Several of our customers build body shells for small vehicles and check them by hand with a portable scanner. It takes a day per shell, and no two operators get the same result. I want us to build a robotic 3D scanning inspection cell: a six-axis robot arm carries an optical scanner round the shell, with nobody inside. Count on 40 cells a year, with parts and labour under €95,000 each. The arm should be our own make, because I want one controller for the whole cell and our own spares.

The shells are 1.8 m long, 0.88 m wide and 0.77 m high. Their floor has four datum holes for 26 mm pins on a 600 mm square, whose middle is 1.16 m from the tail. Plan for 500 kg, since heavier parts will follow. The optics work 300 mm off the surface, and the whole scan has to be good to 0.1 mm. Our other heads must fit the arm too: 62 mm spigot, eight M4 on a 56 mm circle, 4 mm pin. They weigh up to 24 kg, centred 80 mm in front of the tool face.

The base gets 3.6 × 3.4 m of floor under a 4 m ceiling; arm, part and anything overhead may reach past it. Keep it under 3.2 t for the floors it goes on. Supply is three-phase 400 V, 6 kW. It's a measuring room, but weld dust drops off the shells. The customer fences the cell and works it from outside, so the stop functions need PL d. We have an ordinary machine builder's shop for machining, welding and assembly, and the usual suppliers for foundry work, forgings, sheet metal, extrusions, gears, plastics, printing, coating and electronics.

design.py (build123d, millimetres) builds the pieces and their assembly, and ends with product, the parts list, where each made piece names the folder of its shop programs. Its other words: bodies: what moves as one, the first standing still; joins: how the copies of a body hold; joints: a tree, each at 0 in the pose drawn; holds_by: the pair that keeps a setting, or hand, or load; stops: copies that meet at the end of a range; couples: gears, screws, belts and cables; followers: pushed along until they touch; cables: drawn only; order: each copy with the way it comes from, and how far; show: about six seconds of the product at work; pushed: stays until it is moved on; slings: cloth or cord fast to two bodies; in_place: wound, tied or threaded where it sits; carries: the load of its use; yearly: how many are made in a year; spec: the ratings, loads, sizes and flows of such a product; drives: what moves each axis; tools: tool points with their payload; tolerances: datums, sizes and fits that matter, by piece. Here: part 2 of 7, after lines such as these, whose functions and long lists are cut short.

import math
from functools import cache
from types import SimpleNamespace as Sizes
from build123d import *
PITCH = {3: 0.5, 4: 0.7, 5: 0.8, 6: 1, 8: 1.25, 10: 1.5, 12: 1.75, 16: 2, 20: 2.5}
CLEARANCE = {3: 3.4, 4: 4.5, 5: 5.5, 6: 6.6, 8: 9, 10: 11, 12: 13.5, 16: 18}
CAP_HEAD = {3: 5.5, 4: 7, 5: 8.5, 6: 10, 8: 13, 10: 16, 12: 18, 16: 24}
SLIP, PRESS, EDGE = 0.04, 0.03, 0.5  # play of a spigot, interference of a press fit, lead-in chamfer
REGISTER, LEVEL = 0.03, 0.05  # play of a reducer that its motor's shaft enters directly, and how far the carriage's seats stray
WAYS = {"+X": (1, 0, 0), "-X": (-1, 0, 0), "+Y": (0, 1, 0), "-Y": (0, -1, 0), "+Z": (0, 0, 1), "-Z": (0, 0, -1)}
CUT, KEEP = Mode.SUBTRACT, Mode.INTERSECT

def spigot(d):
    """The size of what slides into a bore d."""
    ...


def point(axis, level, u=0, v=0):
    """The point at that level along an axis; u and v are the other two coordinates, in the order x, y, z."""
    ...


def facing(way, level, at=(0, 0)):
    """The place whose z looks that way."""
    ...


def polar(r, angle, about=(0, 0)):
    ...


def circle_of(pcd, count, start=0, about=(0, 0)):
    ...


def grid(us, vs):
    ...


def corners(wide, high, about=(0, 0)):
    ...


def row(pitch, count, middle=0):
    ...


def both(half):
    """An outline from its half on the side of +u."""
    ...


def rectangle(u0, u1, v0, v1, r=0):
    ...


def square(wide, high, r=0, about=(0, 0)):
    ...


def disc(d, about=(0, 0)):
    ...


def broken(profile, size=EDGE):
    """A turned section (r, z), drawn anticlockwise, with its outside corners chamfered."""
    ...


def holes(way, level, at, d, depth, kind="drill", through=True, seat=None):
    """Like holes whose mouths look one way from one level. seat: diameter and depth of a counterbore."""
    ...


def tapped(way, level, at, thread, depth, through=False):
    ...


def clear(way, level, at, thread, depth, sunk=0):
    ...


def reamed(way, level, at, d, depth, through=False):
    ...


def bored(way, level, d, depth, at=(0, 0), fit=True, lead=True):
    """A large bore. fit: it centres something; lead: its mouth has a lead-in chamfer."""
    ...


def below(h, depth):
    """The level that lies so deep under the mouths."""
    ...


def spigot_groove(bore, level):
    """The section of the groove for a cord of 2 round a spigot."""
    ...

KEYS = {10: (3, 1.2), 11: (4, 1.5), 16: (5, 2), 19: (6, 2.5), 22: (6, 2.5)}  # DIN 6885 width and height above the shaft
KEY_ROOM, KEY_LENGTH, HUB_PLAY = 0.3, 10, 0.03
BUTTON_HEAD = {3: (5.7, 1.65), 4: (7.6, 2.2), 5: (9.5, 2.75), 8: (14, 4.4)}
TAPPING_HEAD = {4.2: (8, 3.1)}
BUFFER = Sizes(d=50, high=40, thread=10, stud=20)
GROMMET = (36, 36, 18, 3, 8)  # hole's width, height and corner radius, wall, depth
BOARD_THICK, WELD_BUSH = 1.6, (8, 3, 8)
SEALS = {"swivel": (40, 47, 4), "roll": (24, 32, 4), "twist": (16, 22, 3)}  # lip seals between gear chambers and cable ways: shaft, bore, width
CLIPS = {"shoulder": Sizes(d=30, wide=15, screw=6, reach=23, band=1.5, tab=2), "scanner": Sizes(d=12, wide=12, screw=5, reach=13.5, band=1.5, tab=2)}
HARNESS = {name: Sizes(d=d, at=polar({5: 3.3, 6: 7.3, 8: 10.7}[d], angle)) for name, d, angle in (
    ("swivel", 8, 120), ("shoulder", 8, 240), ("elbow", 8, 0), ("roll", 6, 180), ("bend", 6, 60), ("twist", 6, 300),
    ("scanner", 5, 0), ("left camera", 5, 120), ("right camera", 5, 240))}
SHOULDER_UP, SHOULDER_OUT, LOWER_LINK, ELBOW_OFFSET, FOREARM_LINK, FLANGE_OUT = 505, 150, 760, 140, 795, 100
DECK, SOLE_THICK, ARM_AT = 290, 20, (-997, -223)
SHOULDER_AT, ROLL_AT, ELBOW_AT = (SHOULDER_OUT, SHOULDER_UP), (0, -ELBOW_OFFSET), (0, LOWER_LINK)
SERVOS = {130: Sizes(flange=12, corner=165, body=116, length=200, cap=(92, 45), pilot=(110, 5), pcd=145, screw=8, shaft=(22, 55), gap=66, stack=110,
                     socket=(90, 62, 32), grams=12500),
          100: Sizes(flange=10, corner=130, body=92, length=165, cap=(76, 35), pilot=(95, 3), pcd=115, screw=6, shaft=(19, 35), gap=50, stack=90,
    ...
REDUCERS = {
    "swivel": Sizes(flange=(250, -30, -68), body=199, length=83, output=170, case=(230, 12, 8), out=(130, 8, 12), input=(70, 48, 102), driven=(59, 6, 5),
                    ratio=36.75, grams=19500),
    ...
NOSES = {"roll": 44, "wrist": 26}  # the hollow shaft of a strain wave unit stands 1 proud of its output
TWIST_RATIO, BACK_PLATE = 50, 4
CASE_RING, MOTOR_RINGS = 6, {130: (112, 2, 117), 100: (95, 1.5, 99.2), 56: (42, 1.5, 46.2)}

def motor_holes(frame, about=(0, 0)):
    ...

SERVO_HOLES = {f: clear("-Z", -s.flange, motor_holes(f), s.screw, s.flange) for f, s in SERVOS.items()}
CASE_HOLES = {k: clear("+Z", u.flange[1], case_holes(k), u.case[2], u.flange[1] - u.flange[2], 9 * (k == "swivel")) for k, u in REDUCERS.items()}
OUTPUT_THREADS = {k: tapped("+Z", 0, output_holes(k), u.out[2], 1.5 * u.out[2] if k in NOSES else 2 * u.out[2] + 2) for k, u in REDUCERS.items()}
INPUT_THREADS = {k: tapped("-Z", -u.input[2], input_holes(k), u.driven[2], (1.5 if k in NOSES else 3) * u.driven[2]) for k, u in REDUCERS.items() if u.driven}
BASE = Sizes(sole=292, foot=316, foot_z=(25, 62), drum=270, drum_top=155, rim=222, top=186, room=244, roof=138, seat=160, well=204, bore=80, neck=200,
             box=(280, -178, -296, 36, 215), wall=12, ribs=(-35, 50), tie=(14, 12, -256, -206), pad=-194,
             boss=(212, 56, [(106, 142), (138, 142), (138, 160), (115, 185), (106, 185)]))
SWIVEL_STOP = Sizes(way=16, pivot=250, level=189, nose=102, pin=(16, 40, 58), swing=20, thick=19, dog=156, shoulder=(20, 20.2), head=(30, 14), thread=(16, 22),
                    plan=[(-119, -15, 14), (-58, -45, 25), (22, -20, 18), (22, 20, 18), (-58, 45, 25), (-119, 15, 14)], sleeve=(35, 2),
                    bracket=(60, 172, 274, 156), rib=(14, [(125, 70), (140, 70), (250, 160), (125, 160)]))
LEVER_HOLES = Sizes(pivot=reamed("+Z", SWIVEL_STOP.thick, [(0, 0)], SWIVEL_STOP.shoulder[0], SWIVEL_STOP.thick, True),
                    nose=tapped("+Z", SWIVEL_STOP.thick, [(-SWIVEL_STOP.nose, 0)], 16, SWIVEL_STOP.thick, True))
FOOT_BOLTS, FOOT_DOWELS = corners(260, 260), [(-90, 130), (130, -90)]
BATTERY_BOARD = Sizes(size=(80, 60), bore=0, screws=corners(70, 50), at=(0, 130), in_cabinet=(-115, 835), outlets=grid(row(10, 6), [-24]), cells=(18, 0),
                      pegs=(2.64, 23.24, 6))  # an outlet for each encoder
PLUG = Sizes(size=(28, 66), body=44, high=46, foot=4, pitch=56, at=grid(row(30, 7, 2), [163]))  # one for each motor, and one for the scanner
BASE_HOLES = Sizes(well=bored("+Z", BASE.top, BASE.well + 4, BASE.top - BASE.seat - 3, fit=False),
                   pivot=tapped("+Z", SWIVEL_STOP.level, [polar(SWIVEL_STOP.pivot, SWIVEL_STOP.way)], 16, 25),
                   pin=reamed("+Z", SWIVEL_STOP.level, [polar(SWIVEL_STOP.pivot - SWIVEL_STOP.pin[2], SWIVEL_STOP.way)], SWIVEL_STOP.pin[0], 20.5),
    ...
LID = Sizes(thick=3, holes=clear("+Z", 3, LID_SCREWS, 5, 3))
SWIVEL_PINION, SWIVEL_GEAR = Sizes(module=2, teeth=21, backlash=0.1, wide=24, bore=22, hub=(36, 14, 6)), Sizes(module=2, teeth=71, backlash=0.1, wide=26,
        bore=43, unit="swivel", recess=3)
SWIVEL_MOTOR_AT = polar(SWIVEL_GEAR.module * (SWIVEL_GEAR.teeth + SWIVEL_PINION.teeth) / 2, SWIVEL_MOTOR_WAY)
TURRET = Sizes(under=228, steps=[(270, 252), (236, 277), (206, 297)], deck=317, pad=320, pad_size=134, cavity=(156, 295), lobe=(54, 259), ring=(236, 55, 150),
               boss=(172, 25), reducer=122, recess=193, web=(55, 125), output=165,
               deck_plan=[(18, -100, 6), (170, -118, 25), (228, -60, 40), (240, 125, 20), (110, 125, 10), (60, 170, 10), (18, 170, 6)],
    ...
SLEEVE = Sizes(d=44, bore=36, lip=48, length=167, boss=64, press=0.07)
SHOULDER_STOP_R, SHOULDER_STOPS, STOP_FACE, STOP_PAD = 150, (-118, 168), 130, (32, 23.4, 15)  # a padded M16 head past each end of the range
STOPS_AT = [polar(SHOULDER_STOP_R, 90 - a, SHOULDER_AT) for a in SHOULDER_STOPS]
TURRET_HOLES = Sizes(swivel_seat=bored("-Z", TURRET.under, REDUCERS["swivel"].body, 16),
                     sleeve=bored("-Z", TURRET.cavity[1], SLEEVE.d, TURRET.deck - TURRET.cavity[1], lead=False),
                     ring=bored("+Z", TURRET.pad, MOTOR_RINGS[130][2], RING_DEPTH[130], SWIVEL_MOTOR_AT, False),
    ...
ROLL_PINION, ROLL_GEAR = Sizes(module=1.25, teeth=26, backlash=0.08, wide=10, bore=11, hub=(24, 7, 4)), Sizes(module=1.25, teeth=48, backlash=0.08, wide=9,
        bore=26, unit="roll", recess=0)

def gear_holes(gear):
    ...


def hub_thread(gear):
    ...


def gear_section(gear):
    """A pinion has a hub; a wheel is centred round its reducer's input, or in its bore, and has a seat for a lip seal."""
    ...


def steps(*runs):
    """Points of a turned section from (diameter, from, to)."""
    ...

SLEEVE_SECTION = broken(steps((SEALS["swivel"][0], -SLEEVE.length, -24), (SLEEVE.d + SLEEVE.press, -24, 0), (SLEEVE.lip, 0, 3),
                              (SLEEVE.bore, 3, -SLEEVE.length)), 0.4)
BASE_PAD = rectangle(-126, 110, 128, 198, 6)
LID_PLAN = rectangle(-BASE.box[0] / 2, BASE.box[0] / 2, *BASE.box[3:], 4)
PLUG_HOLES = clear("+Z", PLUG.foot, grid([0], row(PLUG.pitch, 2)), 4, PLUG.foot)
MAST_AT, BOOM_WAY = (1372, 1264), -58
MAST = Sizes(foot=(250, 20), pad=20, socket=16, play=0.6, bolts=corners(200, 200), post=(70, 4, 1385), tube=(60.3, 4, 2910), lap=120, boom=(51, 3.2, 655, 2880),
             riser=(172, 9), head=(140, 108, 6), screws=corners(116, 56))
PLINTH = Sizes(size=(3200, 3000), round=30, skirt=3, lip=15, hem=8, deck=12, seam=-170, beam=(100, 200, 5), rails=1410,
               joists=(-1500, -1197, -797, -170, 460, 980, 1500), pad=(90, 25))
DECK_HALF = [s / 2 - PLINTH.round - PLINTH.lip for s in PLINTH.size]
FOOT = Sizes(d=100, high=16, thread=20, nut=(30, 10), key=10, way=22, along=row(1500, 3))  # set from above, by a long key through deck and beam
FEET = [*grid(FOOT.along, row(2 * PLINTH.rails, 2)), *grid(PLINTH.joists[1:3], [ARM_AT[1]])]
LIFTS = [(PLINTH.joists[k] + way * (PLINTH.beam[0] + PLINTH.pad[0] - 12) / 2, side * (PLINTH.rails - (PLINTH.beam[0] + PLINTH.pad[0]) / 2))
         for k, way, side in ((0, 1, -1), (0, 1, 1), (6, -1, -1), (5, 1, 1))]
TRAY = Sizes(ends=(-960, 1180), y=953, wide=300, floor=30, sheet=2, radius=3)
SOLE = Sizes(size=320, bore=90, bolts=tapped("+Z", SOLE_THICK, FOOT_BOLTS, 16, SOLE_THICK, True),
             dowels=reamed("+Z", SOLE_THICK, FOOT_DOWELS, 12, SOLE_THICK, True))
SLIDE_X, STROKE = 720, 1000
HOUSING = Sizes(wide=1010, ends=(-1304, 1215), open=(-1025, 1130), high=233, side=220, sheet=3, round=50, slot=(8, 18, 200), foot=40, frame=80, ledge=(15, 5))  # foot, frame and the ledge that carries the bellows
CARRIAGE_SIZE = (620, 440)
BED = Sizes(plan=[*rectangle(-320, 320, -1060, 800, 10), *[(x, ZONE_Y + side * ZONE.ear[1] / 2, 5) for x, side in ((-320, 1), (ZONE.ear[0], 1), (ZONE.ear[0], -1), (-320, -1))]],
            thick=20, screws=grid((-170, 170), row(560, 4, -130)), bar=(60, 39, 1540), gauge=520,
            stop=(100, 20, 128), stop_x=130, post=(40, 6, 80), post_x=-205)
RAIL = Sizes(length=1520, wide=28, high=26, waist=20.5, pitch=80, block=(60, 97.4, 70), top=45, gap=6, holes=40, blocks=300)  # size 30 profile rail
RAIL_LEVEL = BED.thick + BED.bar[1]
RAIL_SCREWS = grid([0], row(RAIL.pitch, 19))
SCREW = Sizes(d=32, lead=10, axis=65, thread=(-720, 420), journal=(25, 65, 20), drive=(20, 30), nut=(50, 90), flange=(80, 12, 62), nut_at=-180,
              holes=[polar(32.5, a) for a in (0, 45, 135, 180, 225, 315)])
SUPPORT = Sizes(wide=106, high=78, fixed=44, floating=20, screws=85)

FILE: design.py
SLIDE_MOTOR_Y, BRACKET = -855, Sizes(wide=140, thick=26, high=92, screws=116)
COUPLING = Sizes(d=44, at=-787, length=62)
# The plate has milled seats for blocks, nut block and saddle; the outer wall of one seat is the blocks' datum edge. A tail lengthens the plate's edge for the zone switch. The saddle is ground flat where it lies on the plate
CARRIAGE = Sizes(size=CARRIAGE_SIZE, thick=21, sunk=2, cutter=20, tail=(40, 90), faced=0.5, level=RAIL_LEVEL + RAIL.top, nut=(110, 60), nut_screws=corners(92, 36, (0, SCREW.nut_at + 30)),
                 saddle=(200, 120, 10, 880), saddle_screws=grid((-200, -110, 110, 200), row(120, 2)), floor_screws=[*corners(300, 140), *corners(780, 140)])
CARRIAGE_PLAN = [(x * CARRIAGE.size[0] / 2 + dx, y * CARRIAGE.size[1] / 2 + dy, r) for x, dx, y, dy, r in (
    (-1, 0, -1, 0, 3), (1, 0, -1, 0, 10), (1, 0, 1, 0, 10), (-1, CARRIAGE.tail[0], 1, 0, 10), (-1, CARRIAGE.tail[0], 1, CARRIAGE.tail[1], 10), (-1, 0, 1, CARRIAGE.tail[1], 3))]
CARRIAGE_TOP, SADDLE_HIGH, SADDLE_FLOOR = CARRIAGE.thick + CARRIAGE.sunk, CARRIAGE.saddle[1] - CARRIAGE.faced, CARRIAGE.saddle[2] - CARRIAGE.faced
SEAT_ROUND, SEAT_ROOM = CARRIAGE.cutter / 2 + 1, 2
UNDER_SEATS = [*[square(RAIL.block[0] + 2 * SEAT_ROOM, math.ceil(RAIL.blocks + RAIL.block[1]) + 2 * SEAT_ROUND, SEAT_ROUND, (x, 0)) for x in (SEAT_ROOM - BED.gauge / 2, BED.gauge / 2)],
               square(CARRIAGE.nut[0] + SEAT_ROUND, CARRIAGE.nut[1] + SEAT_ROUND, SEAT_ROUND, (0, SCREW.nut_at + CARRIAGE.nut[1] / 2))]
SADDLE_SEAT = square(CARRIAGE.size[0] + 2 * SEAT_ROUND, CARRIAGE.saddle[0] - 10, SEAT_ROUND)
BLOCKS_AT = corners(BED.gauge, RAIL.blocks)
SUPPORTS_AT = {"fixed": SCREW.thread[0] - SUPPORT.fixed / 2, "floating": SCREW.thread[1] + SUPPORT.floating / 2}
SUPPORT_SCREWS = grid(row(SUPPORT.screws, 2), [0])
RAIL_HOLES = holes("+Z", RAIL.high, RAIL_SCREWS, 9, RAIL.high, seat=(14, 12))
BLOCK_THREADS = tapped("+Z", RAIL.top, corners(RAIL.holes, RAIL.holes), 8, 13.5)
SUPPORT_HOLES = clear("+Z", SUPPORT.high, SUPPORT_SCREWS, 10, SUPPORT.high, 11)
NUT_HOLES = clear("-Y", -SCREW.flange[1], SCREW.holes, 8, SCREW.flange[1])
BED_HOLES = Sizes(deck=clear("+Z", BED.thick, BED.screws, 10, BED.thick),
                  supports=tapped("+Z", BED.thick, grid(row(SUPPORT.screws, 2), SUPPORTS_AT.values()), 10, BED.thick, True),
                  bracket=tapped("+Z", BED.thick, grid(row(BRACKET.screws, 2), [SLIDE_MOTOR_Y + BRACKET.thick / 2]), 10, BED.thick, True))
BAR_HOLES = tapped("+Z", BED.bar[1], RAIL_SCREWS, 8, 20)
STOP_HOLES = tapped("+Z", BED.stop[1], [(0, CARRIAGE.level - BED.thick + CARRIAGE.thick / 2)], BUFFER.thread, BED.stop[1], True)
# Each limit switch looks sideways at a rail block, which passes it and trips it before the buffer is met; two nuts set the gap
LIMIT = Sizes(d=12, length=50, tail=8, gap=2, early=10, holes=holes("+Z", BED.post[1], [(0, 66)], 12.5, BED.post[1]))
BRACKET_HOLES = Sizes(pilot=bored("-Y", 0, SERVOS[80].pilot[0], BRACKET.thick, (0, SCREW.axis - BED.thick)),
                      bed=clear("+Z", BRACKET.high, grid(row(BRACKET.screws, 2), [BRACKET.thick / 2]), 10, BRACKET.high, 25),
                      motor=tapped("-Y", 0, motor_holes(80, (0, SCREW.axis - BED.thick)), 5, 12),
                      key=holes("+Z", BRACKET.high, [(14, 15)], 10, 20))  # for the key of the coupling's clamp screw
NUT_BLOCK = rectangle(-CARRIAGE.nut[0] / 2, CARRIAGE.nut[0] / 2, -36, CARRIAGE.level - SCREW.axis)
NUT_BLOCK_HOLES = Sizes(seat=bored("-Y", 0, SCREW.nut[0], CARRIAGE.nut[1]), nut=tapped("-Y", 0, SCREW.holes, 8, 16),
                        top=tapped("+Z", NUT_BLOCK[2][1], corners(92, 36, (0, 30)), 8, 18))
CARRIAGE_HOLES = Sizes(blocks=clear("+Z", CARRIAGE_TOP, [p for at in BLOCKS_AT for p in corners(RAIL.holes, RAIL.holes, at)], 8, CARRIAGE_TOP + CARRIAGE.sunk),
                       nut=clear("+Z", CARRIAGE_TOP, CARRIAGE.nut_screws, 8, CARRIAGE_TOP + CARRIAGE.sunk),
                       saddle=clear("-Z", -CARRIAGE.sunk, CARRIAGE.saddle_screws, 10, CARRIAGE_TOP + CARRIAGE.sunk))
TABLE_CABLE, DECK_CABLES = (400, 0), [MAST_AT, (SLIDE_X, -1130), (SLIDE_X + 400, 60)]
CHAIN = Sizes(wide=40, high=20, wall=3, link=24, lower=130, upper=60, bend=400, tongue=(70, 26, 4))
CHAIN_HOLES = clear("+Z", CHAIN.tongue[2], grid(row(56, 2), [-CHAIN.tongue[1] / 2]), 5, CHAIN.tongue[2])
CHAIN_SCREWS = {y: [(u + TABLE_CABLE[0], v + y) for u, v in CHAIN_HOLES.at] for y in (CHAIN.lower, CHAIN.upper)}
SADDLE_HOLES = Sizes(floor=tapped("+Z", SADDLE_HIGH, CARRIAGE.floor_screws, 10, CARRIAGE.saddle[2], True),
                     plate=tapped("-Z", 0, CARRIAGE.saddle_screws, 10, SADDLE_FLOOR, True),
                     chain=tapped("-Z", 0, CHAIN_SCREWS[CHAIN.upper], 5, SADDLE_FLOOR, True),
                     cable=bored("-Z", 0, GROMMET[0], SADDLE_FLOOR, TABLE_CABLE, False),
                     above=holes("+Z", SADDLE_HIGH, [TABLE_CABLE], 24, CARRIAGE.saddle[2]))
WALL_LENGTH = HOUSING.open[1] - HOUSING.open[0]
WALL_LINE = [(-HOUSING.foot, HOUSING.sheet / 2), (-HOUSING.sheet / 2, HOUSING.sheet / 2), (-HOUSING.sheet / 2, HOUSING.side)]
WALL_BOLTS = grid([-27], row(500, 5))

# Turntable: the origin is on top of the saddle
FLOOR_LEVEL = CARRIAGE.level + CARRIAGE.thick + SADDLE_HIGH
DRUM = Sizes(d=1000, sheet=2, high=294, floor=10, gap=1)
STAND = Sizes(tube=(244, 10, 178), ring=(280, 200, 25), pilot=4)
SLEWING = Sizes(bore=210, d=380, high=40, split=295, inner=circle_of(240, 8, 22.5), outer=circle_of(350, 8, 22.5))
SLEWING_LEVEL = DRUM.floor + STAND.tube[2] + STAND.ring[2]
TABLE_PINION, TABLE_GEAR = Sizes(module=4, teeth=20, backlash=0.08, wide=26, bore=22, hub=(36, 11, 6)), Sizes(module=4, teeth=120, backlash=0.08, wide=25,
        bore=310, recess=3)
# The table's angle is read at the bearing itself, past the gears' play: a scale ring on the outer ring, and two opposite heads, whose mean is free of run-out
ENCODER = Sizes(ring=(390, 4, 14), gap=0.5, head=(40, 24, 44), foot=(64, 6), screws=grid(row(52, 2), [0]), travel=4, lead=14, bracket=(64, 123, 222, 10))
HEAD_R = (ENCODER.ring[0] + ENCODER.head[1]) / 2 + ENCODER.gap
HEAD_BRACKET_HOLES = tapped("+Z", ENCODER.bracket[3], [(u, HEAD_R) for u, _ in ENCODER.screws], 4, ENCODER.bracket[3], True)
TABLE_DRIVE_X, GEARBOX_RATIO = TABLE_GEAR.module * (TABLE_GEAR.teeth + TABLE_PINION.teeth) / 2, 50
GEARBOX = Sizes(size=90, length=75, pilot=(68, 5), screws=circle_of(100, 4, 45), shaft=(22, 44))
HAT = Sizes(wide=120, sheet=6, top=SLEWING_LEVEL + 22 - DRUM.floor, span=284, foot=190, screws=corners(70, 344), dowels=grid([0], row(344, 2)),
            notch=(50, 64))  # a web closes each end; the dowels are reamed once the backlash is set
HAT_LINE = [(-HAT.foot, HAT.sheet / 2), (-HAT.span / 2, HAT.sheet / 2), (-HAT.span / 2, HAT.top - HAT.sheet / 2), (HAT.span / 2, HAT.top - HAT.sheet / 2),
            (HAT.span / 2, HAT.sheet / 2), (HAT.foot, HAT.sheet / 2)]
HAT_HOLES = Sizes(feet=clear("+Z", HAT.sheet, HAT.screws, 8, HAT.sheet), box=clear("+Z", HAT.top, GEARBOX.screws, 6, HAT.sheet),
                  pilot=holes("+Z", HAT.top, [(0, 0)], GEARBOX.pilot[0] + 0.2, HAT.sheet), dowels=reamed("+Z", HAT.sheet, HAT.dowels, 8, HAT.sheet, True))
WEB_PLAN = both([(HAT.notch[0] / 2, HAT.notch[1], 12), (HAT.notch[0] / 2, 0), ((HAT.span - HAT.sheet) / 2, 0), ((HAT.span - HAT.sheet) / 2, HAT.top - HAT.sheet, 12)])
GEARBOX_THREADS = Sizes(front=tapped("+Z", 0, GEARBOX.screws, 6, 12), motor=tapped("-Z", -GEARBOX.length, motor_holes(80), 5, 12))
TABLE = Sizes(d=988, thick=20, domes=circle_of(930, 8, 22.5), posts=corners(600, 600), post=(40, 25), dowels=circle_of(425, 2, 45))  # plate and gear are reamed together for the dowels
# The posts' noses enter the body's datum holes: one round, one slot, two clear. Star knobs clamp its floor
FIXTURE = Sizes(nose=(26, 14), thread=16, grip=12, knob=(63, 36, 30, 16), datums=[(26.2, 26.2), (26.2, 28), (28, 28), (28, 28)])
TABLE_LEVEL = SLEWING_LEVEL + SLEWING.high + TABLE_GEAR.wide - TABLE_GEAR.recess
TABLE_GRID = [p for p in grid(row(100, 9), row(100, 9)) if 0 < math.hypot(*p) < 440 and not 130 < math.hypot(*p) < 255]
FLOOR_HOLES = Sizes(saddle=clear("+Z", DRUM.floor, CARRIAGE.floor_screws, 10, DRUM.floor),
                    hat=tapped("+Z", DRUM.floor, [(x + TABLE_DRIVE_X, y) for x, y in HAT.screws], 8, DRUM.floor, True),
                    dowels=reamed("+Z", DRUM.floor, [(x + TABLE_DRIVE_X, y) for x, y in HAT.dowels], 8, DRUM.floor, True),
                    cable=holes("+Z", DRUM.floor, [TABLE_CABLE], 24, DRUM.floor))
STAND_HOLES = tapped("+Z", STAND.ring[2], SLEWING.inner, 12, STAND.ring[2], True)
SLEWING_HOLES = Sizes(inner=clear("+Z", SLEWING.high, SLEWING.inner, 12, SLEWING.high, 13), outer=tapped("+Z", SLEWING.high, SLEWING.outer, 12, 26))
TABLE_GEAR_HOLES = clear("+Z", TABLE_GEAR.wide, SLEWING.outer, 12, TABLE_GEAR.wide)
TABLE_GEAR_LUGS = clear("+Z", TABLE_GEAR.wide, circle_of(425, 4), 8, TABLE_GEAR.wide)  # they hold it on the mill
TABLE_GEAR_DOWELS = reamed("+Z", TABLE_GEAR.wide, TABLE.dowels, 10, TABLE_GEAR.wide, True)
TABLE_GEAR_SEAT = bored("-Z", 0, SLEWING.d + 3 * SLIP, TABLE_GEAR.recess)
TABLE_HOLES = Sizes(ring=clear("+Z", TABLE.thick, SLEWING.outer, 12, TABLE.thick, 13), grid=tapped("+Z", TABLE.thick, TABLE_GRID, 8, TABLE.thick, True),
                    domes=tapped("+Z", TABLE.thick, TABLE.domes, 4, 10), dowels=reamed("+Z", TABLE.thick, TABLE.dowels, 10, TABLE.thick, True))
POST_TOP = TABLE.post[1] + FIXTURE.nose[1]
POST_SECTION = broken([(0, 0), *steps((TABLE.post[0], 0, TABLE.post[1]), (FIXTURE.nose[0], TABLE.post[1], POST_TOP)), (0, POST_TOP)], 1)
POST_HOLES = holes("+Z", POST_TOP, [(0, 0)], CLEARANCE[8], POST_TOP, seat=(FIXTURE.thread - PITCH[FIXTURE.thread], POST_TOP - FIXTURE.grip))
POST_THREAD = tapped("+Z", POST_TOP, [(0, 0)], FIXTURE.thread, 18)

# The work piece, a car body: the origin is on its underside over the table's middle. Its pressed panels are one thick skin
CAR = Sizes(wall=9, rebate=4, rails=270, pan=(-2, 14),
            rows=[(640, 828, 0, 470), (520, 846, 0, 560), (400, 856, 0, 635), (280, 860, 0, 690), (160, 862, 0, 730), (40, 864, 0, 755), (-80, 866, 0, 768),
                  (-200, 866, 0, 773), (-320, 866, 0, 772), (-440, 868, 0, 768),
                  (-560, 872, 30, 762), (-680, 876, 100, 752), (-800, 876, 155, 738), (-920, 868, 180, 695), (-1040, 846, 185, 560), (-1160, 780, 190, 350)],  # y, width, floor, roof
            sides=[[(540, 62, 70), (530, 445, 50), (130, 688, 250), (-150, 708, 25), (-10, 440, 200), (55, 66, 70)],
                   [(-70, 66, 60), (-110, 450, 200), (-232, 712, 25), (-578, 694, 30), (-597, 505, 60), (-480, 283, 150), (-350, 70, 80)],
                   [(-612, 676, 8), (-830, 640, 14), (-615, 545, 8)]],
            arch=[(-505, -20), (-510, 225, 60), (-660, 275, 200), (-830, 205), (-830, -20)],
            rebates=[[(575, 30, 80), (562, 462, 60), (140, 716, 250), (-630, 730, 40), (-640, 500, 60), (-385, 36, 90)],
                     [(-858, 484), (-972, 602), (-1130, 440), (-1010, 427)], [(-811, 200), (-1020, 420), (-1130, 420), (-1130, 170)],
                     [(-600, 700), (-890, 652, 14), (-600, 520)], [(-620, 488), (-620, 500), (-900, 520), (-900, 508)]],
            tops=[both([(350, 615, 40), (272, 30, 50)]), rectangle(-255, 255, -450, -90, 110), rectangle(-272, 272, -650, -550, 20),
                  rectangle(-272, 272, -778, -684, 20), rectangle(-250, 250, -846, -828, 8)],
            slots=[*[square(56, 22, 10, at) for at in grid(row(96, 5), [-500])], *[square(36, 14, 6, at) for at in grid(row(72, 7), [-803])]],
            tailgate=both([(262, 275, 40), (335, 470, 90), (272, 668, 50)]), gutter=both([(282, 252, 56), (362, 470, 110), (300, 730, 50)]),
            punched=[(-1000, 505, 40), (-965, 560, 16), (-1005, 365, 22), (-975, 330, 22), (-935, 295, 14), (-900, 245, 14), (-965, 245, 26),
                     *[(y, 46, 12) for y in row(170, 5, 90)]],
            ribs=row(60, 3, -790), beads=grid((-200, -130, 130, 200), (105, -190)),
            ports=[(-230, 300, 46), (-120, 170, 30), (40, 330, 36), (150, 210, 52), (260, 320, 28)])

# Cabinet: the origin is on the deck under its middle
CABINET_AT = (-1207, 957)
CABINET = Sizes(size=(536, 604), high=1122, bevel=40, leg=56, turn=20, sheet=2, floor=5, roof=8, eyes=corners(440, 488), tower=(-67, 77),
                bolts=corners(400, 468), inlet=(120, 300, 20), inlet_at=(110, 0), plate=(380, -170, 4), door_bar=(30, 6), mains=(150, 200),
                earths=grid([-10], (-40, 40, 120)), deck_earth=(-10, -130), earth_way=100, door_earth=(0, 120))
POST_REACH = CABINET.bevel + CABINET.leg
PANEL_WIDE = [s - 2 * POST_REACH for s in CABINET.size]
PANEL_HIGH = CABINET.high - CABINET.floor
CABINET_PLAN = both([(CABINET.size[0] / 2 - CABINET.bevel, -CABINET.size[1] / 2, 4), (CABINET.size[0] / 2, CABINET.bevel - CABINET.size[1] / 2, 4),
                     (CABINET.size[0] / 2, CABINET.size[1] / 2 - CABINET.bevel, 4), (CABINET.size[0] / 2 - CABINET.bevel, CABINET.size[1] / 2, 4)])
POST_LINE = [(POST_REACH - 1, CABINET.turn), (POST_REACH - 1, 1), (CABINET.bevel + 0.41, 1), (1, CABINET.bevel + 0.41), (1, POST_REACH - 1),
             (CABINET.turn, POST_REACH - 1)]
TOWER = Sizes(stem=(24, 220), lamp=(44, 87), bore=12, thread=20, shank=27)
ROOF_HOLES = Sizes(eyes=clear("+Z", CABINET.roof, CABINET.eyes, 10, CABINET.roof),
                   tower=tapped("+Z", CABINET.roof, [CABINET.tower], TOWER.thread, CABINET.roof, True))
CABINET_FLOOR_HOLES = clear("+Z", CABINET.floor, CABINET.bolts, 10, CABINET.floor)
EYE = Sizes(thread=10, collar=(25, 8), ring=(45, 25), shank=17)
GLAND = Sizes(thread=25, entry=12, flats=30, high=30, bore=14, nut=(32, 6))
EARTH_STUD = Sizes(thread=6, length=18, flange=(14, 2), terminal=1, washer=(11, 6.4, 0.7))
# name: width, height, depth, places on the mounting plate
APPARATUS = {"breaker": (54, 90, 70, grid((-150, -90, 82, 142), [1018])), "contactor": (45, 86, 95, grid((-30, 22), [1018])),
             "earth": (30, 180, 30, [(-166, 835)]), "large": (80, 180, 190, grid(row(90, 3, 52), [835])), "small": (50, 160, 150, grid(row(66, 5), [612])),
             "supply": (60, 125, 125, [(-140, 415)]), "fuses": (50, 110, 100, [(-72, 415)]), "relay": (45, 100, 114, [(-12, 415)]),
             "controller": (110, 130, 110, [(100, 415)]), "computer": (300, 200, 120, [(0, 200)])}
MIDDLE_STRIPS = {"earth": 116, "large": 76, "small": 76, "fuses": 16, "relay": 16}  # heights of further terminal strips
LUG, LUG_THICK = 14, 4
# The cables that hang through the cabinet's inlet, by diameter: each one's unit and its number, the distance from the unit's middle, and the depth before the mounting plate
INLET_CABLES = {8: [*[("large", k, -4, 255) for k in range(3)], ("small", 3, 0, 270), ("small", 4, 0, 270)],
                6: [("small", k, -4, 242) for k in range(3)],
                5: [*[("computer", 0, across, 242) for across in (20, 40, 60)], *[("computer", 0, across, 285) for across in (-130, -120)]],
                4: [("controller", 0, -20, 270), ("controller", 0, -10, 270), ("relay", 0, 8, 270), ("small", 4, 6.2, 276.2), ("small", 4, -6.2, 263.8)],
                3: [*[("computer", 0, across, 285) for across in (-110, -100)], *[("fuses", 0, across, 285) for across in (4, 8, 12)]]}
INLET_SHEET = 6
INLET_HOLES = [holes("+Z", 2, [(CABINET.plate[1] + depth - CABINET.inlet_at[0], -APPARATUS[kind][3][k][0] - across) for kind, k, across, depth in places], d, INLET_SHEET)
               for d, places in INLET_CABLES.items()]
PLATE_HOLES = tapped("+Y", CABINET.plate[2], [(x, z + dz) for _, high, _, places in APPARATUS.values() for x, z in places for dz in row(high + LUG, 2)], 4,
                     CABINET.plate[2], True)
# The cabinet's back is the operator's place: the user's guard closes on its corners, so that it lies outside
SWITCHES = Sizes(stop=(110, 770), main=(-110, 660), barrel=22, fan=(0, 200), plate=(64, 6), body=(58, 48), screws=corners(48, 48))
BUTTONS = Sizes(at=grid(row(-50, 3, -5), [SWITCHES.stop[1]]), deep=40, thread=16, bezel=(29.5, 9), cap=(22, 12), key=(20, 2.5, 32), nut=(27, 6))  # reset, start and mode
SAFETY_SOCKET = Sizes(at=grid(row(-50, 3, 60), [SWITCHES.main[1]]), thread=16, shank=12, flange=(20, 3), nose=(12, 12), nut=(20, 5))  # for guard, pendant and network
MONITOR = Sizes(at=(0, 955), size=(310, 240, 12), body=(270, 200, 40), screen=(262, 198), screws=corners(290, 220))
PENDANT = Sizes(level=330, size=(170, 250, 50), screen=(136, 104, 150), stop=(55, 226), lead=40, holder=(150, 30, 90), play=2)  # holder: width, back and front
HOLDER_DEEP = PENDANT.size[2] + PENDANT.play + 2 * CABINET.sheet
HOLDER_LINE = [(CABINET.sheet / 2 - HOLDER_DEEP, PENDANT.holder[2]), (CABINET.sheet / 2 - HOLDER_DEEP, CABINET.sheet / 2), (-CABINET.sheet / 2, CABINET.sheet / 2),
               (-CABINET.sheet / 2, PENDANT.holder[1])]
MONITOR_WINDOW, MONITOR_THREADS = square(MONITOR.screen[0] + 1, MONITOR.screen[1] + 1, 3, MONITOR.at), tapped("+Z", -CABINET.sheet, MONITOR.screws, 4, MONITOR.size[2], True)
SWITCH_HOLES = Sizes(buttons=holes("-Y", 0, [SWITCHES.stop, *BUTTONS.at], SWITCHES.barrel + 0.3, 2), shaft=holes("-Y", 0, [SWITCHES.main], 12, 2),
                     sockets=holes("-Y", 0, SAFETY_SOCKET.at, SAFETY_SOCKET.thread + 0.3, 2),
                     monitor=clear("-Y", 0, [(u + MONITOR.at[0], v + MONITOR.at[1]) for u, v in MONITOR.screws], 4, 2),
                     main=clear("-Y", 0, corners(48, 48, SWITCHES.main), 4, 2), fan=clear("-Y", 0, corners(105, 105, SWITCHES.fan), 4, 2))
SWITCH_THREADS, KNOB_HOLES = tapped("+Z", -CABINET.sheet, SWITCHES.screws, 4, 10), clear("+Z", SWITCHES.plate[1], SWITCHES.screws, 4, SWITCHES.plate[1])
FAN_SLOTS = [square(2 * math.sqrt(56 ** 2 - (abs(z) + 3) ** 2), 6, 3, (0, SWITCHES.fan[1] + z)) for z in row(12, 9)]
FAN_THREADS = tapped("-Z", 0, corners(105, 105), 4, 12)
DOOR_SCREWS = row(170, 3)
DOOR_HOLES = clear("+Z", CABINET.sheet, grid(DOOR_SCREWS, (20, PANEL_HIGH - 20)), 5, CABINET.sheet)
DOOR_VENTS = [square(120, 6, 3, at) for at in grid((-75, 75), row(14, 8, 980))]
MATS = Sizes(thick=5, fan=138, vents=square(290, 128, 4, (0, 980)))  # filters outside the fan slots, between the fan's screws, and outside the door vents
DOOR_BAR_HOLES = tapped("+Z", CABINET.door_bar[1], grid(DOOR_SCREWS, [0]), 5, CABINET.door_bar[1], True)


def panel_line(wide, sheet=CABINET.sheet, turn=CABINET.turn):
    return [((sheet - wide) / 2, turn), ((sheet - wide) / 2, sheet / 2), ((wide - sheet) / 2, sheet / 2), ((wide - sheet) / 2, turn)]


def moved_by(points, to):
    return [(p[0] + to[0], p[1] + to[1], *p[2:]) for p in points]


CABINET_INLET = square(*CABINET.inlet, CABINET.inlet_at)
DECKS = {"arm": Sizes(plan=rectangle(-DECK_HALF[0], PLINTH.seam, -DECK_HALF[1], DECK_HALF[1]),
                      windows=[disc(SOLE.bore, ARM_AT), moved_by(CABINET_INLET, CABINET_AT), moved_by(disc(50, CABINET.mains), CABINET_AT),
                               *[disc(FOOT.way, at) for at in FEET + LIFTS if at[0] < PLINTH.seam]],
                      holes=[holes("+Z", PLINTH.deck, moved_by(FOOT_BOLTS, ARM_AT), 20, PLINTH.deck),
                             tapped("+Z", PLINTH.deck, moved_by(CABINET.bolts, CABINET_AT), 10, PLINTH.deck, True),
                             tapped("+Z", PLINTH.deck, moved_by([CABINET.deck_earth], CABINET_AT), 6, PLINTH.deck, True)]),
         "slide": Sizes(plan=rectangle(PLINTH.seam, DECK_HALF[0], -DECK_HALF[1], DECK_HALF[1]),
                        windows=[*[disc(GROMMET[0], at) for at in DECK_CABLES], *[disc(FOOT.way, at) for at in FEET + LIFTS if at[0] > PLINTH.seam],
                                 square(360, 220, 30, (SLIDE_X, TRAY.y))],
                        holes=[tapped("+Z", PLINTH.deck, moved_by(BED.screws, (SLIDE_X, 0)), 10, PLINTH.deck, True),
                               holes("+Z", PLINTH.deck, moved_by(MAST.bolts, MAST_AT), 20, PLINTH.deck),
                               tapped("+Z", PLINTH.deck, moved_by(CHAIN_SCREWS[CHAIN.lower], (SLIDE_X, 0)), 5, PLINTH.deck, True),
                               tapped("+Z", PLINTH.deck, grid(row(HOUSING.wide + 2 * WALL_BOLTS[0][0], 2, SLIDE_X), row(500, 5, sum(HOUSING.open) / 2)), 8,
                                      PLINTH.deck, True)])}
SKIRT_LINE = [(PLINTH.skirt / 2, PLINTH.hem), (PLINTH.skirt / 2, DECK - PLINTH.skirt / 2), (PLINTH.round + PLINTH.lip, DECK - PLINTH.skirt / 2)]
MAINS_INLET = Sizes(d=24, at=(-CABINET_AT[0] - CABINET.mains[0], 45))  # in the back skirt
CONDUITS_AT = [(ARM_AT[0], 240), (SLIDE_X, 400), (SLIDE_X, -700), (SLIDE_X + TABLE_CABLE[0], 440)]

MAST_CAP, MITRE_CUT = 6, (90 - MAST.riser[1]) / 2
STOP_PLAN = rectangle(-BED.stop[0] / 2, BED.stop[0] / 2, 0, BED.stop[2])
WALL_BOLT_HOLES = clear("+Z", HOUSING.sheet, WALL_BOLTS, 8, HOUSING.sheet)
BELLOWS_HALF = HOUSING.wide / 2 - HOUSING.sheet - 1
BELLOWS_FRAME = rectangle(-BELLOWS_HALF, BELLOWS_HALF, 0, HOUSING.frame)
STAND_SECTION = steps((STAND.ring[0], 0, STAND.ring[2]), (spigot(SLEWING.bore), STAND.ring[2], STAND.ring[2] + STAND.pilot), (STAND.ring[1], STAND.ring[2] + STAND.pilot, 0))
MOUNTING_LINE = [(u, CABINET.plate[2] - v) for u, v in panel_line(CABINET.plate[0], CABINET.plate[2], 30)]
DOOR_PLAN = rectangle(1 - PANEL_WIDE[1] / 2, PANEL_WIDE[1] / 2 - 1, 1, PANEL_HIGH - 1, 3)
DOOR_BAR_PLAN = square(PANEL_WIDE[1], CABINET.door_bar[0])


# Features
@cache
def face_of(points):
    edges, ends = [], []
    for before, (u, v, *radius), after in zip(points[-1:] + points[:-1], points, points[1:] + points[:1]):
        p = Vector(u, v)
        a, b = (Vector(*before[:2]) - p).normalized(), (Vector(*after[:2]) - p).normalized()
        if radius and radius[0]:
            half = math.radians(a.get_angle(b)) / 2
            run = radius[0] / math.tan(half)
            ends.append((p + a * run, p + (a + b).normalized() * (radius[0] / math.sin(half) - radius[0]), p + b * run))
        else:
            ends.append((p, None, p))
    for (start, middle, end), following in zip(ends, ends[1:] + ends[:1]):
        if middle is not None:
            edges.append(Edge.make_three_point_arc(start, middle, end))
        if (following[0] - end).length > 1e-6:
            edges.append(Edge.make_line(end, following[0]))
    return Face(Wire(edges))


def outline(points):
    """A face from corners (u, v) or (u, v, radius)."""
    return face_of(tuple(tuple(p) for p in points))


def prism(axis, shape, a, b, mode=Mode.ADD):
    """Extrudes an outline from level a to level b along an axis."""
    plane = {"X": Plane.YZ.offset(a), "Y": Plane.XZ.offset(-a), "Z": Plane.XY.offset(a)}[axis]
    face = outline(shape) if isinstance(shape, list) else shape
    return extrude(face.moved(plane.location), amount=b - a, dir=WAYS["+" + axis], mode=mode)


def rod(axis, d, a, b, at=(0, 0), mode=Mode.ADD):
    """A boss or a bore from level a to level b along an axis."""
    with Locations(facing("+" + axis, (a + b) / 2, at)):
        return Cylinder(d / 2, abs(b - a), mode=mode)


def turned(profile, axis="Z", at=(0, 0), mode=Mode.ADD):
    """Revolves a section (r, level) about an axis."""
    face = outline(profile).moved(facing("+" + axis, 0, at) * Plane.XZ.location)
    return revolve(face, Axis(point(axis, 0, *at), WAYS["+" + axis]), mode=mode)


def drill(*sets, frame=Location()):
    """Cuts sets of holes. A blind thread has three pitches of core hole under it."""
    tools = []
    for h in sets:
        steps = [(h.d, h.depth), *([h.seat] if h.seat else [])]
        if h.kind == "tap" and not h.through:
            steps.append((h.d - PITCH[h.d], h.depth + 3 * PITCH[h.d]))
        for at in h.at:
            tools += [Solid.make_cylinder(d / 2, deep, Plane(facing(h.way, below(h, deep), at))) for d, deep in steps]
            if h.kind == "bore" and h.lead:
                tools.append(Solid.make_cone(h.d / 2, h.d / 2 + EDGE, EDGE, Plane(facing(h.way, below(h, EDGE), at))))
    add([tool.moved(frame) for tool in tools], mode=CUT)


def folded(line, thickness, radius):
    """The section of a bent sheet, from the corners of its middle line."""
    sides, line = [], [Vector(*p) for p in line]
    runs = [(b - a).normalized() for a, b in zip(line, line[1:])]
    for hand in (1, -1):
        side = []
        for p, a, b in zip(line, runs[:1] + runs, runs + runs[-1:]):
            out = Vector(-(a + b).Y, (a + b).X) * (hand * thickness / 2 / (1 + a.dot(b)))
            turn = a.cross(b).Z * hand
            side.append((p.X + out.X, p.Y + out.Y, 0 if abs(turn) < 1e-6 else radius + thickness * (turn < 0)))
        sides.append(side)
    return sides[0] + sides[1][::-1]


def oval(wide, high, fullness, count=32):
    """Points round a section that is an ellipse at fullness 2 and nearly square at 8."""
    ways = [polar(1, k * 360 / count) for k in range(count)]
    return [(wide / 2 * c / size, high / 2 * s / size) for c, s in ways for size in [(abs(c) ** fullness + abs(s) ** fullness) ** (1 / fullness)]]


def hoop(axis, level, points):
    return Wire([Edge.make_spline([Vector(point(axis, level, *p)) for p in points], periodic=True, parameters=list(range(len(points) + 1)))])


def flank(gear, r):
    """Half a tooth's thickness at radius r, in degrees: involute, 20 degrees."""
    involute = lambda a: math.tan(a) - a
    base = gear.module * gear.teeth / 2 * math.cos(math.radians(20))
    return math.degrees((math.pi / 2 - gear.backlash / gear.module) / gear.teeth + involute(math.radians(20)) - involute(math.acos(min(base / r, 1))))


def teeth(gear):
    """The outline of a spur gear, with a tooth on +u."""
    pitch, m = gear.module * gear.teeth / 2, gear.module
    tip, root = pitch + m, pitch - 1.25 * m
    foot = max(pitch * math.cos(math.radians(20)), root + 0.3 * m)
    middle, spread, edges = (foot + tip) / 2, flank(gear, foot) + math.degrees(0.15 * m / root), []
    for a in [k * 360 / gear.teeth for k in range(gear.teeth)]:
        for hand in (-1, 1):
            edges.append(Edge.make_three_point_arc(*[polar(r, a + hand * flank(gear, r)) for r in (foot, middle, tip)]))
            edges.append(Edge.make_line(polar(foot, a + hand * flank(gear, foot)), polar(root, a + hand * spread)))
        edges.append(Edge.make_three_point_arc(*[polar(tip, a + k * flank(gear, tip)) for k in (-1, 0, 1)]))
        edges.append(Edge.make_three_point_arc(*[polar(root, a + b) for b in (spread, 180 / gear.teeth, 360 / gear.teeth - spread)]))
    return Face(Wire(edges))


def key_section(shaft, extra=0):
    """A DIN 6885 key on +u; with extra, its keyway in the hub."""
    wide, proud = KEYS[shaft]
    return rectangle(0, shaft / 2 + proud + extra, -wide / 2, wide / 2)


# Standard parts
@cache
def make_cap_screw(d, length):
    with BuildPart() as screw:
        turned([(0, -length), (0.42 * d, -length), (d / 2, 0.08 * d - length), (d / 2, 0), (CAP_HEAD[d] / 2, 0), (CAP_HEAD[d] / 2, 0.9 * d),
                (0.45 * CAP_HEAD[d], d), (0, d)])
        prism("Z", circle_of(0.92 * d, 6), 0.45 * d, d, CUT)
    return screw.part


@cache
def make_button_screw(d, length):
    head, high = BUTTON_HEAD[d]
    with BuildPart() as screw:
        turned([(0, -length), (d / 2, -length), (d / 2, 0), (head / 2, 0), (head / 2, 0.2 * high), (0.42 * head, 0.6 * high), (0.22 * head, high), (0, high)])
        prism("Z", circle_of(0.7 * d, 6), 0.35 * high, high, CUT)
    return screw.part


@cache
def make_tapping_screw(d, length):
    head, high = TAPPING_HEAD[d]
    with BuildPart() as screw:
        turned([(0, -length), (0.2 * d, -length), (d / 2, 0.6 * d - length), (d / 2, 0), (head / 2, 0), (head / 2, high, 0.6 * high), (0, high)])
    return screw.part


@cache
def make_set_screw(d, length):
    with BuildPart() as screw:
        turned([(0, -length), (0.4 * d, -length), (d / 2, 0.1 * d - length), (d / 2, 0), (0, 0)])
        prism("Z", circle_of(0.58 * d, 6), -0.39 * length, 0, CUT)
    return screw.part


@cache
def make_nut(d, flats, high):
    with BuildPart() as nut:
        prism("Z", circle_of(flats * 1.1547, 6), 0, high)
        turned([(d / 2, 0), (flats / 2, 0), (0.58 * flats, 0.1 * d), (0.58 * flats, high - 0.1 * d), (flats / 2, high), (d / 2, high)], mode=KEEP)
    return nut.part


@cache
def make_grommet(wide, high, r, wall, deep):
    """A ribbed rubber bush for a hole with round corners; its lip lies on z = 0."""
    grown = lambda by: square(wide + 2 * by, high + 2 * by, r + by)
    with BuildPart() as grommet:
        prism("Z", grown(4), 0, 2)
        prism("Z", grown(0), -deep, 0)
        for z in row(deep / 3, 2, -deep / 2):
            prism("Z", grown(0.3), z - 0.5, z + 0.5)
        if wall < min(wide, high) / 2:
            prism("Z", grown(-wall), -deep, 2, CUT)
    return grommet.part

def harness_holes(level, deep, names):
    return [holes("+Z", level, [HARNESS[name].at], HARNESS[name].d, deep) for name in names]


@cache
def make_clamping_grommet():
    wide, high, r, _, deep = GROMMET
    with BuildPart() as grommet:
        add(make_grommet(wide, high, r, r, deep))
        drill(*harness_holes(2, deep + 2, list(HARNESS)[2:]))
    return grommet.part


def make_p_clip(where):
    """It lies on z = 0 round its screw; its loop runs along x, on the side of -y."""
    c = CLIPS[where]
    with BuildPart() as clip:
        rod("X", c.d + 2 * c.band, -c.wide / 2, c.wide / 2, (-c.reach, c.d / 2 + c.band))
        prism("Z", rectangle(-c.wide / 2, c.wide / 2, 1 - c.reach, c.wide / 2), 0, c.tab)
        rod("X", c.d, -c.wide / 2, c.wide / 2, (-c.reach, c.d / 2 + c.band), CUT)
        drill(clear("+Z", c.tab, [(0, 0)], c.screw, c.tab))
    return clip.part


def make_lip_seal(axis):
    """Its open side looks up, toward the grease."""
    shaft, bore, wide = SEALS[axis]
    r, rim = shaft / 2, bore / 2 + 0.1
    return lathe_piece([(r + 0.6, 0), (rim, 0), (rim, wide), (rim - 0.9, wide), (rim - 0.9, 0.4 * wide), (r + 1.1, 0.4 * wide), (r + 1.1, wide), (r + 0.3, wide),
                        (r - 0.2, 0.75 * wide)])


@cache
def make_o_ring(bore, cord):
    with BuildPart() as ring:
        Torus((bore + cord) / 2, cord / 2)
    return ring.part


@cache
def make_ring_terminal():
    with BuildPart() as terminal:
        prism("Z", rectangle(-6, 15, -6, 6, 6), 0, EARTH_STUD.terminal)
        rod("X", 6.7, 13, 26.5, (0, 3.4))
        rod("Z", 6.4, 0, EARTH_STUD.terminal, mode=CUT)
    return terminal.part


@cache
def make_dowel(d, length):
    with BuildPart() as dowel:
        turned(broken([(0, 0), (d / 2, 0), (d / 2, length), (0, length)], max(EDGE, 0.1 * d)))
    return dowel.part


def make_diamond_pin(d, length, shank):
    """Its head bears on two lands that look along y."""
    with BuildPart() as pin:
        turned([(0, 0), (d / 2 - EDGE, 0), ((d + PRESS) / 2, EDGE), ((d + PRESS) / 2, shank), (0, shank)])
        prism("Z", both([(0.08 * d, -0.493 * d), (0.3 * d, 0), (0.08 * d, 0.493 * d)]), shank, length)
        chamfer(pin.edges().group_by(Axis.Z)[-1], 0.05 * d)
    return pin.part


def make_key(shaft):
    """It lies on +x of its shaft."""
    wide, proud = KEYS[shaft]
    with BuildPart() as key:
        prism("X", square(wide, KEY_LENGTH, wide / 2), shaft / 2 + proud - wide, shaft / 2 + proud)
    return key.part


@cache
def make_sleeve(outside, inside, length):
    with BuildPart() as sleeve:
        turned(rectangle(inside / 2, outside / 2, 0, length))
    return sleeve.part


@cache
def make_bearing_ring(bore, outside, wide, outer):
    land = bore / 2 + 0.16 * (outside - bore)
    with BuildPart() as ring:
        turned(broken([(land + 0.05, 0.3), (outside / 2 - 1.3, 0.3), (outside / 2 - 1, 0), (outside / 2, 0), (outside / 2, wide), (outside / 2 - 1, wide),
                       (outside / 2 - 1.3, wide - 0.3), (land + 0.05, wide - 0.3)]
                      if outer else [(bore / 2, 0), (land, 0), (land, wide), (bore / 2, wide)], 0.3))
    return ring.part


@cache
def make_buffer():
    with BuildPart() as buffer:
        turned([(0, -BUFFER.stud), (BUFFER.thread / 2, -BUFFER.stud), (BUFFER.thread / 2, 0), (BUFFER.d / 2, 0), (BUFFER.d / 2, BUFFER.high, 2),
                (0, BUFFER.high)])
    return buffer.part


def board_blank(board):
    with BuildPart() as blank:
        if board.bore:
            turned(rectangle(board.bore / 2, board.size[0] / 2, 0, BOARD_THICK))
        else:
            prism("Z", square(*board.size, 2), 0, BOARD_THICK)
        drill(holes("+Z", BOARD_THICK, board.screws, 3.2, BOARD_THICK))
    return blank.part


# Servo motors
def brake_room(s):
    """Where the brake lies behind the stator."""
    return -s.length, -s.flange - s.stack - 14


@cache
def make_servo_case(frame):
    s = SERVOS[frame]
    with BuildPart() as case:
        prism("Z", square(frame, frame), -s.flange, 0)
        rod("Z", s.corner, -s.flange, 0, mode=KEEP)
        rod("Z", s.pilot[0] - SLIP, 0, s.pilot[1])
        rod("Z", s.body, -s.length, -s.flange)
        if frame > 56:  # flats and ribs along the frame
            for wide, high in ((s.body + 3, 0.3 * s.body), (0.3 * s.body, s.body + 3), (s.body - 6, 0.56 * s.body), (0.56 * s.body, s.body - 6)):
                prism("Z", square(wide, high, 2), -s.length, -s.flange)
        rod("Z", s.body - 8, -s.length, -s.flange, mode=CUT)
        rod("Z", s.shaft[0] + 0.1, -s.flange, s.pilot[1], mode=CUT)
        drill(SERVO_HOLES[frame])
    return case.part


@cache
def make_servo_stator(frame):
    s = SERVOS[frame]
    with BuildPart() as stator:
        turned(rectangle(s.gap / 2 + 0.5, s.body / 2 - 4, -s.flange - s.stack - 7, -s.flange - 7))
    return stator.part


@cache
def make_servo_rotor(frame):
    s = SERVOS[frame]
    d, out = s.shaft
    front, back = -s.flange - 0.1, brake_room(s)[1] + 0.1
    with BuildPart() as rotor:
        turned([(0, -s.length - 6), *steps((0.6 * s.cap[0], -s.length - 6, -s.length - 4), (d, -s.length - 4, back), (d + 6, back, back + 7),
                                           (s.gap, back + 7, front - 7), (d + 6, front - 7, front), (d, front, out - 0.5)), (d / 2 - 0.5, out), (0, out)])
        prism("Z", key_section(d), s.pilot[1] + 5, out - 1)
    return rotor.part


@cache
def make_servo_brake(frame):
    s = SERVOS[frame]
    with BuildPart() as brake:
        turned(rectangle(s.shaft[0] / 2 + 0.05, s.body / 2 - 4, *brake_room(s)))
    return brake.part


@cache
def make_servo_encoder(frame):
    s = SERVOS[frame]
    d, high = s.cap
    with BuildPart() as cap:
        turned([(0, -s.length - high), (d / 2, -s.length - high, 3), (d / 2, -s.length - 3), (s.body / 2, -s.length - 3), (s.body / 2, -s.length),
                (d / 2 - 3, -s.length), (d / 2 - 3, -s.length - 8), (0, -s.length - 8)])
        way, reach, wide = s.socket  # for power, brake and encoder
        prism("Z", outline(rectangle(d / 2 - 3, reach, -wide / 2, wide / 2, 2)).moved(Rot(0, 0, way)), 2 - s.length - high, -s.length - 3)
    return cap.part


# Reducers
@cache
def make_reducer_case(unit):
    u = REDUCERS[unit]
    d, top, bottom = u.flange
    bore, race = u.output / 2 + 0.1, min(u.output / 2 + 4, u.body / 2 - 1.5)
    with BuildPart() as case:
        turned(broken([*steps((spigot(u.body) if u.driven else u.body - REGISTER, -u.length, bottom), (d, bottom, top), (spigot(u.body), top, -4)), (bore, -4), (bore, top - 2), (race, top - 2),
                       (race, bottom + 2), (bore, bottom + 2), (bore, BACK_PLATE - u.length), (u.input[0] / 2 + 0.05, BACK_PLATE - u.length),
                       (u.input[0] / 2 + 0.05, -u.length)], 0.4))
        turned(spigot_groove(u.body, bottom - CASE_RING), mode=CUT)
        drill(CASE_HOLES[unit])
    return case.part


@cache
def make_reducer_output(unit):
    u = REDUCERS[unit]
    _, top, bottom = u.flange
    race, back = min(u.output + 8, u.body - 3) - 0.1, BACK_PLATE + 0.1 - u.length
    with BuildPart() as output:
        turned(broken([*steps((spigot(u.output), back, bottom + 2.05), (race, bottom + 2.05, top - 2.05), (spigot(u.output), top - 2.05, 0)),
                *steps((NOSES[unit] + 0.2 if unit in NOSES else u.input[1] if u.driven else 0, 0, -6)),
                *steps((u.input[0] + 0.1, -6, back + 3), (u.input[0] + 4.1, back + 3, back))], 0.4))
        drill(OUTPUT_THREADS[unit])
    return output.part


@cache
def make_reducer_input(unit):
    u = REDUCERS[unit]
    d, bore, length = u.input
    with BuildPart() as shaft:
        turned(broken([(0, -length), (d / 2, -length), (d / 2, -6.1), (0, -6.1)], 0.4))
        rod("Z", d + 4, BACK_PLATE + 0.05 - u.length, BACK_PLATE + 3 - u.length)
        if unit in NOSES:
            rod("Z", NOSES[unit], -7, 1)
        if u.driven:
            rod("Z", bore, -length, 1, mode=CUT)
            drill(INPUT_THREADS[unit])
        else:
            rod("Z", bore + HUB_PLAY, -length, 48 - length, mode=CUT)
            prism("Z", key_section(bore, KEY_ROOM), -length, 48 - length, CUT)
    return shaft.part


def pinion(gear):
    with BuildPart() as wheel:
        turned(gear_section(gear))
        prism("Z", teeth(gear), -gear.hub[1], gear.wide, KEEP)
        prism("Z", key_section(gear.bore, KEY_ROOM), -gear.hub[1], gear.wide, CUT)
        drill(hub_thread(gear))
    return wheel.part


def input_gear(gear):
    with BuildPart() as wheel:
        turned(gear_section(gear))
        prism("Z", teeth(gear), -gear.wide, gear.wide, KEEP)
        drill(gear_holes(gear))
    return wheel.part


def make_swivel_pinion():
    return pinion(SWIVEL_PINION)


def make_swivel_gear():
    return input_gear(SWIVEL_GEAR)


def make_roll_pinion():
    return pinion(ROLL_PINION)


def make_roll_gear():
    return input_gear(ROLL_GEAR)


def lathe_piece(section, *sets):
    with BuildPart() as piece:
        turned(section)
        if sets:
            drill(*sets)
    return piece.part


def plate(plan, thick, *sets, windows=()):
    with BuildPart() as piece:
        prism("Z", plan, 0, thick)
        for window in windows:
            prism("Z", window, 0, thick, CUT)
        if sets:
            drill(*sets)
    return piece.part


# Base
def radial_rib(way, wide, shape):
    """Extrudes a section (r, z) to both sides of the plane that stands that way from the z axis."""
    return extrude(outline(shape).moved(Rot(0, 0, way) * Plane.XZ.location), amount=wide / 2, both=True)


def base_casting():
    b, stop = BASE, SWIVEL_STOP
    wide, front, back, bottom, top = b.box
    with BuildPart() as base:
        prism("Z", square(b.foot, b.foot, 12), *b.foot_z)
        fillet(base.edges().group_by(Axis.Z)[-1], 5)
        prism("Z", square(b.sole, b.sole, 10), 0, b.foot_z[0])
        turned([(0, 40), (b.drum / 2 + 8, 40), (b.drum / 2 + 8, b.foot_z[1] + 1), (b.drum / 2, b.foot_z[1] + 5, 6), (b.drum / 2, b.drum_top, 20),
                (b.rim / 2, b.top), (0, b.top)])
        prism("Y", rectangle(-b.neck / 2, b.neck / 2, bottom + 4, b.top - 4, 10), front - 2, -60)
        prism("Y", rectangle(-wide / 2, wide / 2, bottom, top, 4), back, front)
        for x in b.ribs:  # harness ties
            prism("Y", square(*b.tie[:2], 4, (x, top)), *b.tie[2:])
        radial_rib(*b.boss)
        broad, start, end, under = stop.bracket
        for r, level in ((b.well / 2, b.top - 6), (start, stop.level)):
            prism("Z", outline(rectangle(r, end, -broad / 2, broad / 2, 14)).moved(Rot(0, 0, stop.way)), under, level)
        radial_rib(stop.way, *stop.rib)
        turned([(0, 0), (b.room / 2, 0), (b.room / 2, b.roof, 25), (b.bore / 2, b.roof), (b.bore / 2, b.seat + 3), (b.well / 2, b.seat + 3),
                (b.well / 2, b.top), (0, b.top)], mode=CUT)
        prism("Y", rectangle(-b.neck / 2 + b.wall, b.neck / 2 - b.wall, bottom + 18, b.roof - 16, 10), back, -60, CUT)
        prism("Y", rectangle(b.wall - wide / 2, wide / 2 - b.wall, bottom + b.wall, top - b.wall, 8), back, front - b.wall, CUT)
        prism("Y", rectangle(-b.neck / 2 + b.wall, b.neck / 2 - b.wall, b.roof - 30, b.top - 4 - b.wall, 6), front, -b.drum / 2 - 4, CUT)
        prism("Y", BASE_PAD, b.pad, front - b.wall)
    return base.part


def machined(casting, sets):
    with BuildPart() as piece:
        add(casting)
        drill(*vars(sets).values())
    return piece.part


def make_base():
    return machined(base_casting(), BASE_HOLES)


def make_box_lid():
    return plate(LID_PLAN, LID.thick, LID.holes)


def make_stop_lever():
    s = SWIVEL_STOP
    with BuildPart() as lever:
        prism("Z", s.plan, 0, s.thick)
        with BuildSketch():
            SlotArc(Edge.make_three_point_arc(*[polar(s.pin[2], a) for a in row(s.swing - 0.2, 3, 180)]), s.pin[0] + 0.4)
        extrude(amount=s.thick, mode=CUT)
        drill(*vars(LEVER_HOLES).values())
    return lever.part


def make_nose_sleeve():
    d, wall = SWIVEL_STOP.sleeve
    return make_sleeve(d, d - 2 * wall, STOP_PAD[2])


def make_shoulder_screw():
    """z = 0 is the foot of its shoulder."""
    (d, long), (head, high), (thread, length) = SWIVEL_STOP.shoulder, SWIVEL_STOP.head, SWIVEL_STOP.thread
    with BuildPart() as screw:
        turned(broken([(0, -length), *steps((thread, -length, 0), (d - 0.05, 0, long), (head, long, long + high)), (0, long + high)]))
        prism("Z", circle_of(11.5, 6), long + high / 2, long + high, CUT)
    return screw.part


@cache
def make_battery_board():
    d, x, y = BATTERY_BOARD.pegs
    with BuildPart() as board:
        add(board_blank(BATTERY_BOARD))
        drill(holes("+Z", BOARD_THICK, [(side * x, cell - side * y) for cell in BATTERY_BOARD.cells for side in (-1, 1)], d, BOARD_THICK))  # for the cell holders' pegs
    return board.part


@cache
def make_harness_plug():
    with BuildPart() as plug:
        prism("Z", square(*PLUG.size, 3), 0, PLUG.foot)
        prism("Z", square(PLUG.size[0], PLUG.body, 4), 0, PLUG.high)
        drill(PLUG_HOLES)
    return plug.part


# Turret
def turret_casting():
    t = TURRET
    with BuildPart() as turret:
        (d0, z0), (d1, z1), (d2, z2) = t.steps
        turned([(0, t.under), (d0 / 2, t.under), (d0 / 2, z0, 4), (d1 / 2, z0, 5), (d1 / 2, z1, 8), (d2 / 2, z1, 5), (d2 / 2, z2 + 2), (0, z2 + 2)])
        for lug in (t.wing, t.lug, t.tab):
            prism("Z", lug, t.under + 3, z0 - 1)
        rod("Z", 36, t.under, z0 - 1, TURRET_HOLES.dog.at[0])
        way, wide, reach, top = t.mark  # the lug for the zero mark
        radial_rib(way, wide, rectangle(d2 / 2 - 8, reach, z0 - 4, top, 3))
        prism("Z", t.deck_plan, z2, t.deck)
        prism("Z", rectangle(-SLEEVE.boss / 2, SLEEVE.boss / 2, -SLEEVE.boss, SLEEVE.boss / 2, 12), z2, t.deck)
        prism("Z", square(t.pad_size, t.pad_size, 12, SWIVEL_MOTOR_AT), z0 - 4, t.pad)
        prism("Y", t.column, *t.web)
        for x0, x1, shape in (t.back_rib, t.front_rib):
            prism("X", shape, x0, x1)
        prism("X", t.scoop, 0, t.back_rib[0] + 11, CUT)
        prism("Y", t.window, t.web[0], t.web[1] - 16, CUT)
        d, y0, y1 = t.ring
        turned([(0, t.boss[1]), (t.boss[0] / 2, t.boss[1]), (t.boss[0] / 2 + 2, y0 - 1, 6), (d / 2, y0 - 1, 10), (d / 2, y1, 4), (0, y1)], "Y", SHOULDER_AT)
        prism("Z", rectangle(t.crown[0], t.crown[1], y0 + 20, y1 - 8, 8), SHOULDER_UP + 90, t.crown[2])
        for d, face, at in (t.clip, *[(*t.plugs[:2], at) for at in t.plugs[2]]):
            rod("Y", d, face, y0 + 8, at)
        for x, z in STOPS_AT:  # lugs for the stops
            reach = ((x - SHOULDER_OUT) * 0.7 + SHOULDER_OUT, (z - SHOULDER_UP) * 0.7 + SHOULDER_UP)
            prism("Y", outline(rectangle(-16, math.dist((x, z), reach), -16, 16, 15)).moved(Pos(x, z) * Rot(0, 0,
                    math.degrees(math.atan2(reach[1] - z, reach[0] - x)))), STOP_FACE - 37, STOP_FACE)
        rod("Z", t.cavity[0], t.under, t.cavity[1], mode=CUT)
        rod("Z", t.lobe[0], t.lobe[1], t.pad, SWIVEL_MOTOR_AT, CUT)
        rod("Z", SLEEVE.lip + 4, t.deck, t.pad, mode=CUT)
        rod("Y", t.recess, t.reducer, y1, SHOULDER_AT, CUT)
        turned(t.chamber, "Y", SHOULDER_AT, CUT)
    return turret.part


def make_turret():
    return machined(turret_casting(), TURRET_HOLES)


def make_cable_sleeve():
    return lathe_piece(SLEEVE_SECTION)


def make_harness_grommet():
    return lathe_piece([(0, -15), *steps((SLEEVE.bore + 0.3, -15, 0), (SLEEVE.lip - 2, 0, 3)), (0, 3)], *harness_holes(3, 18, HARNESS))
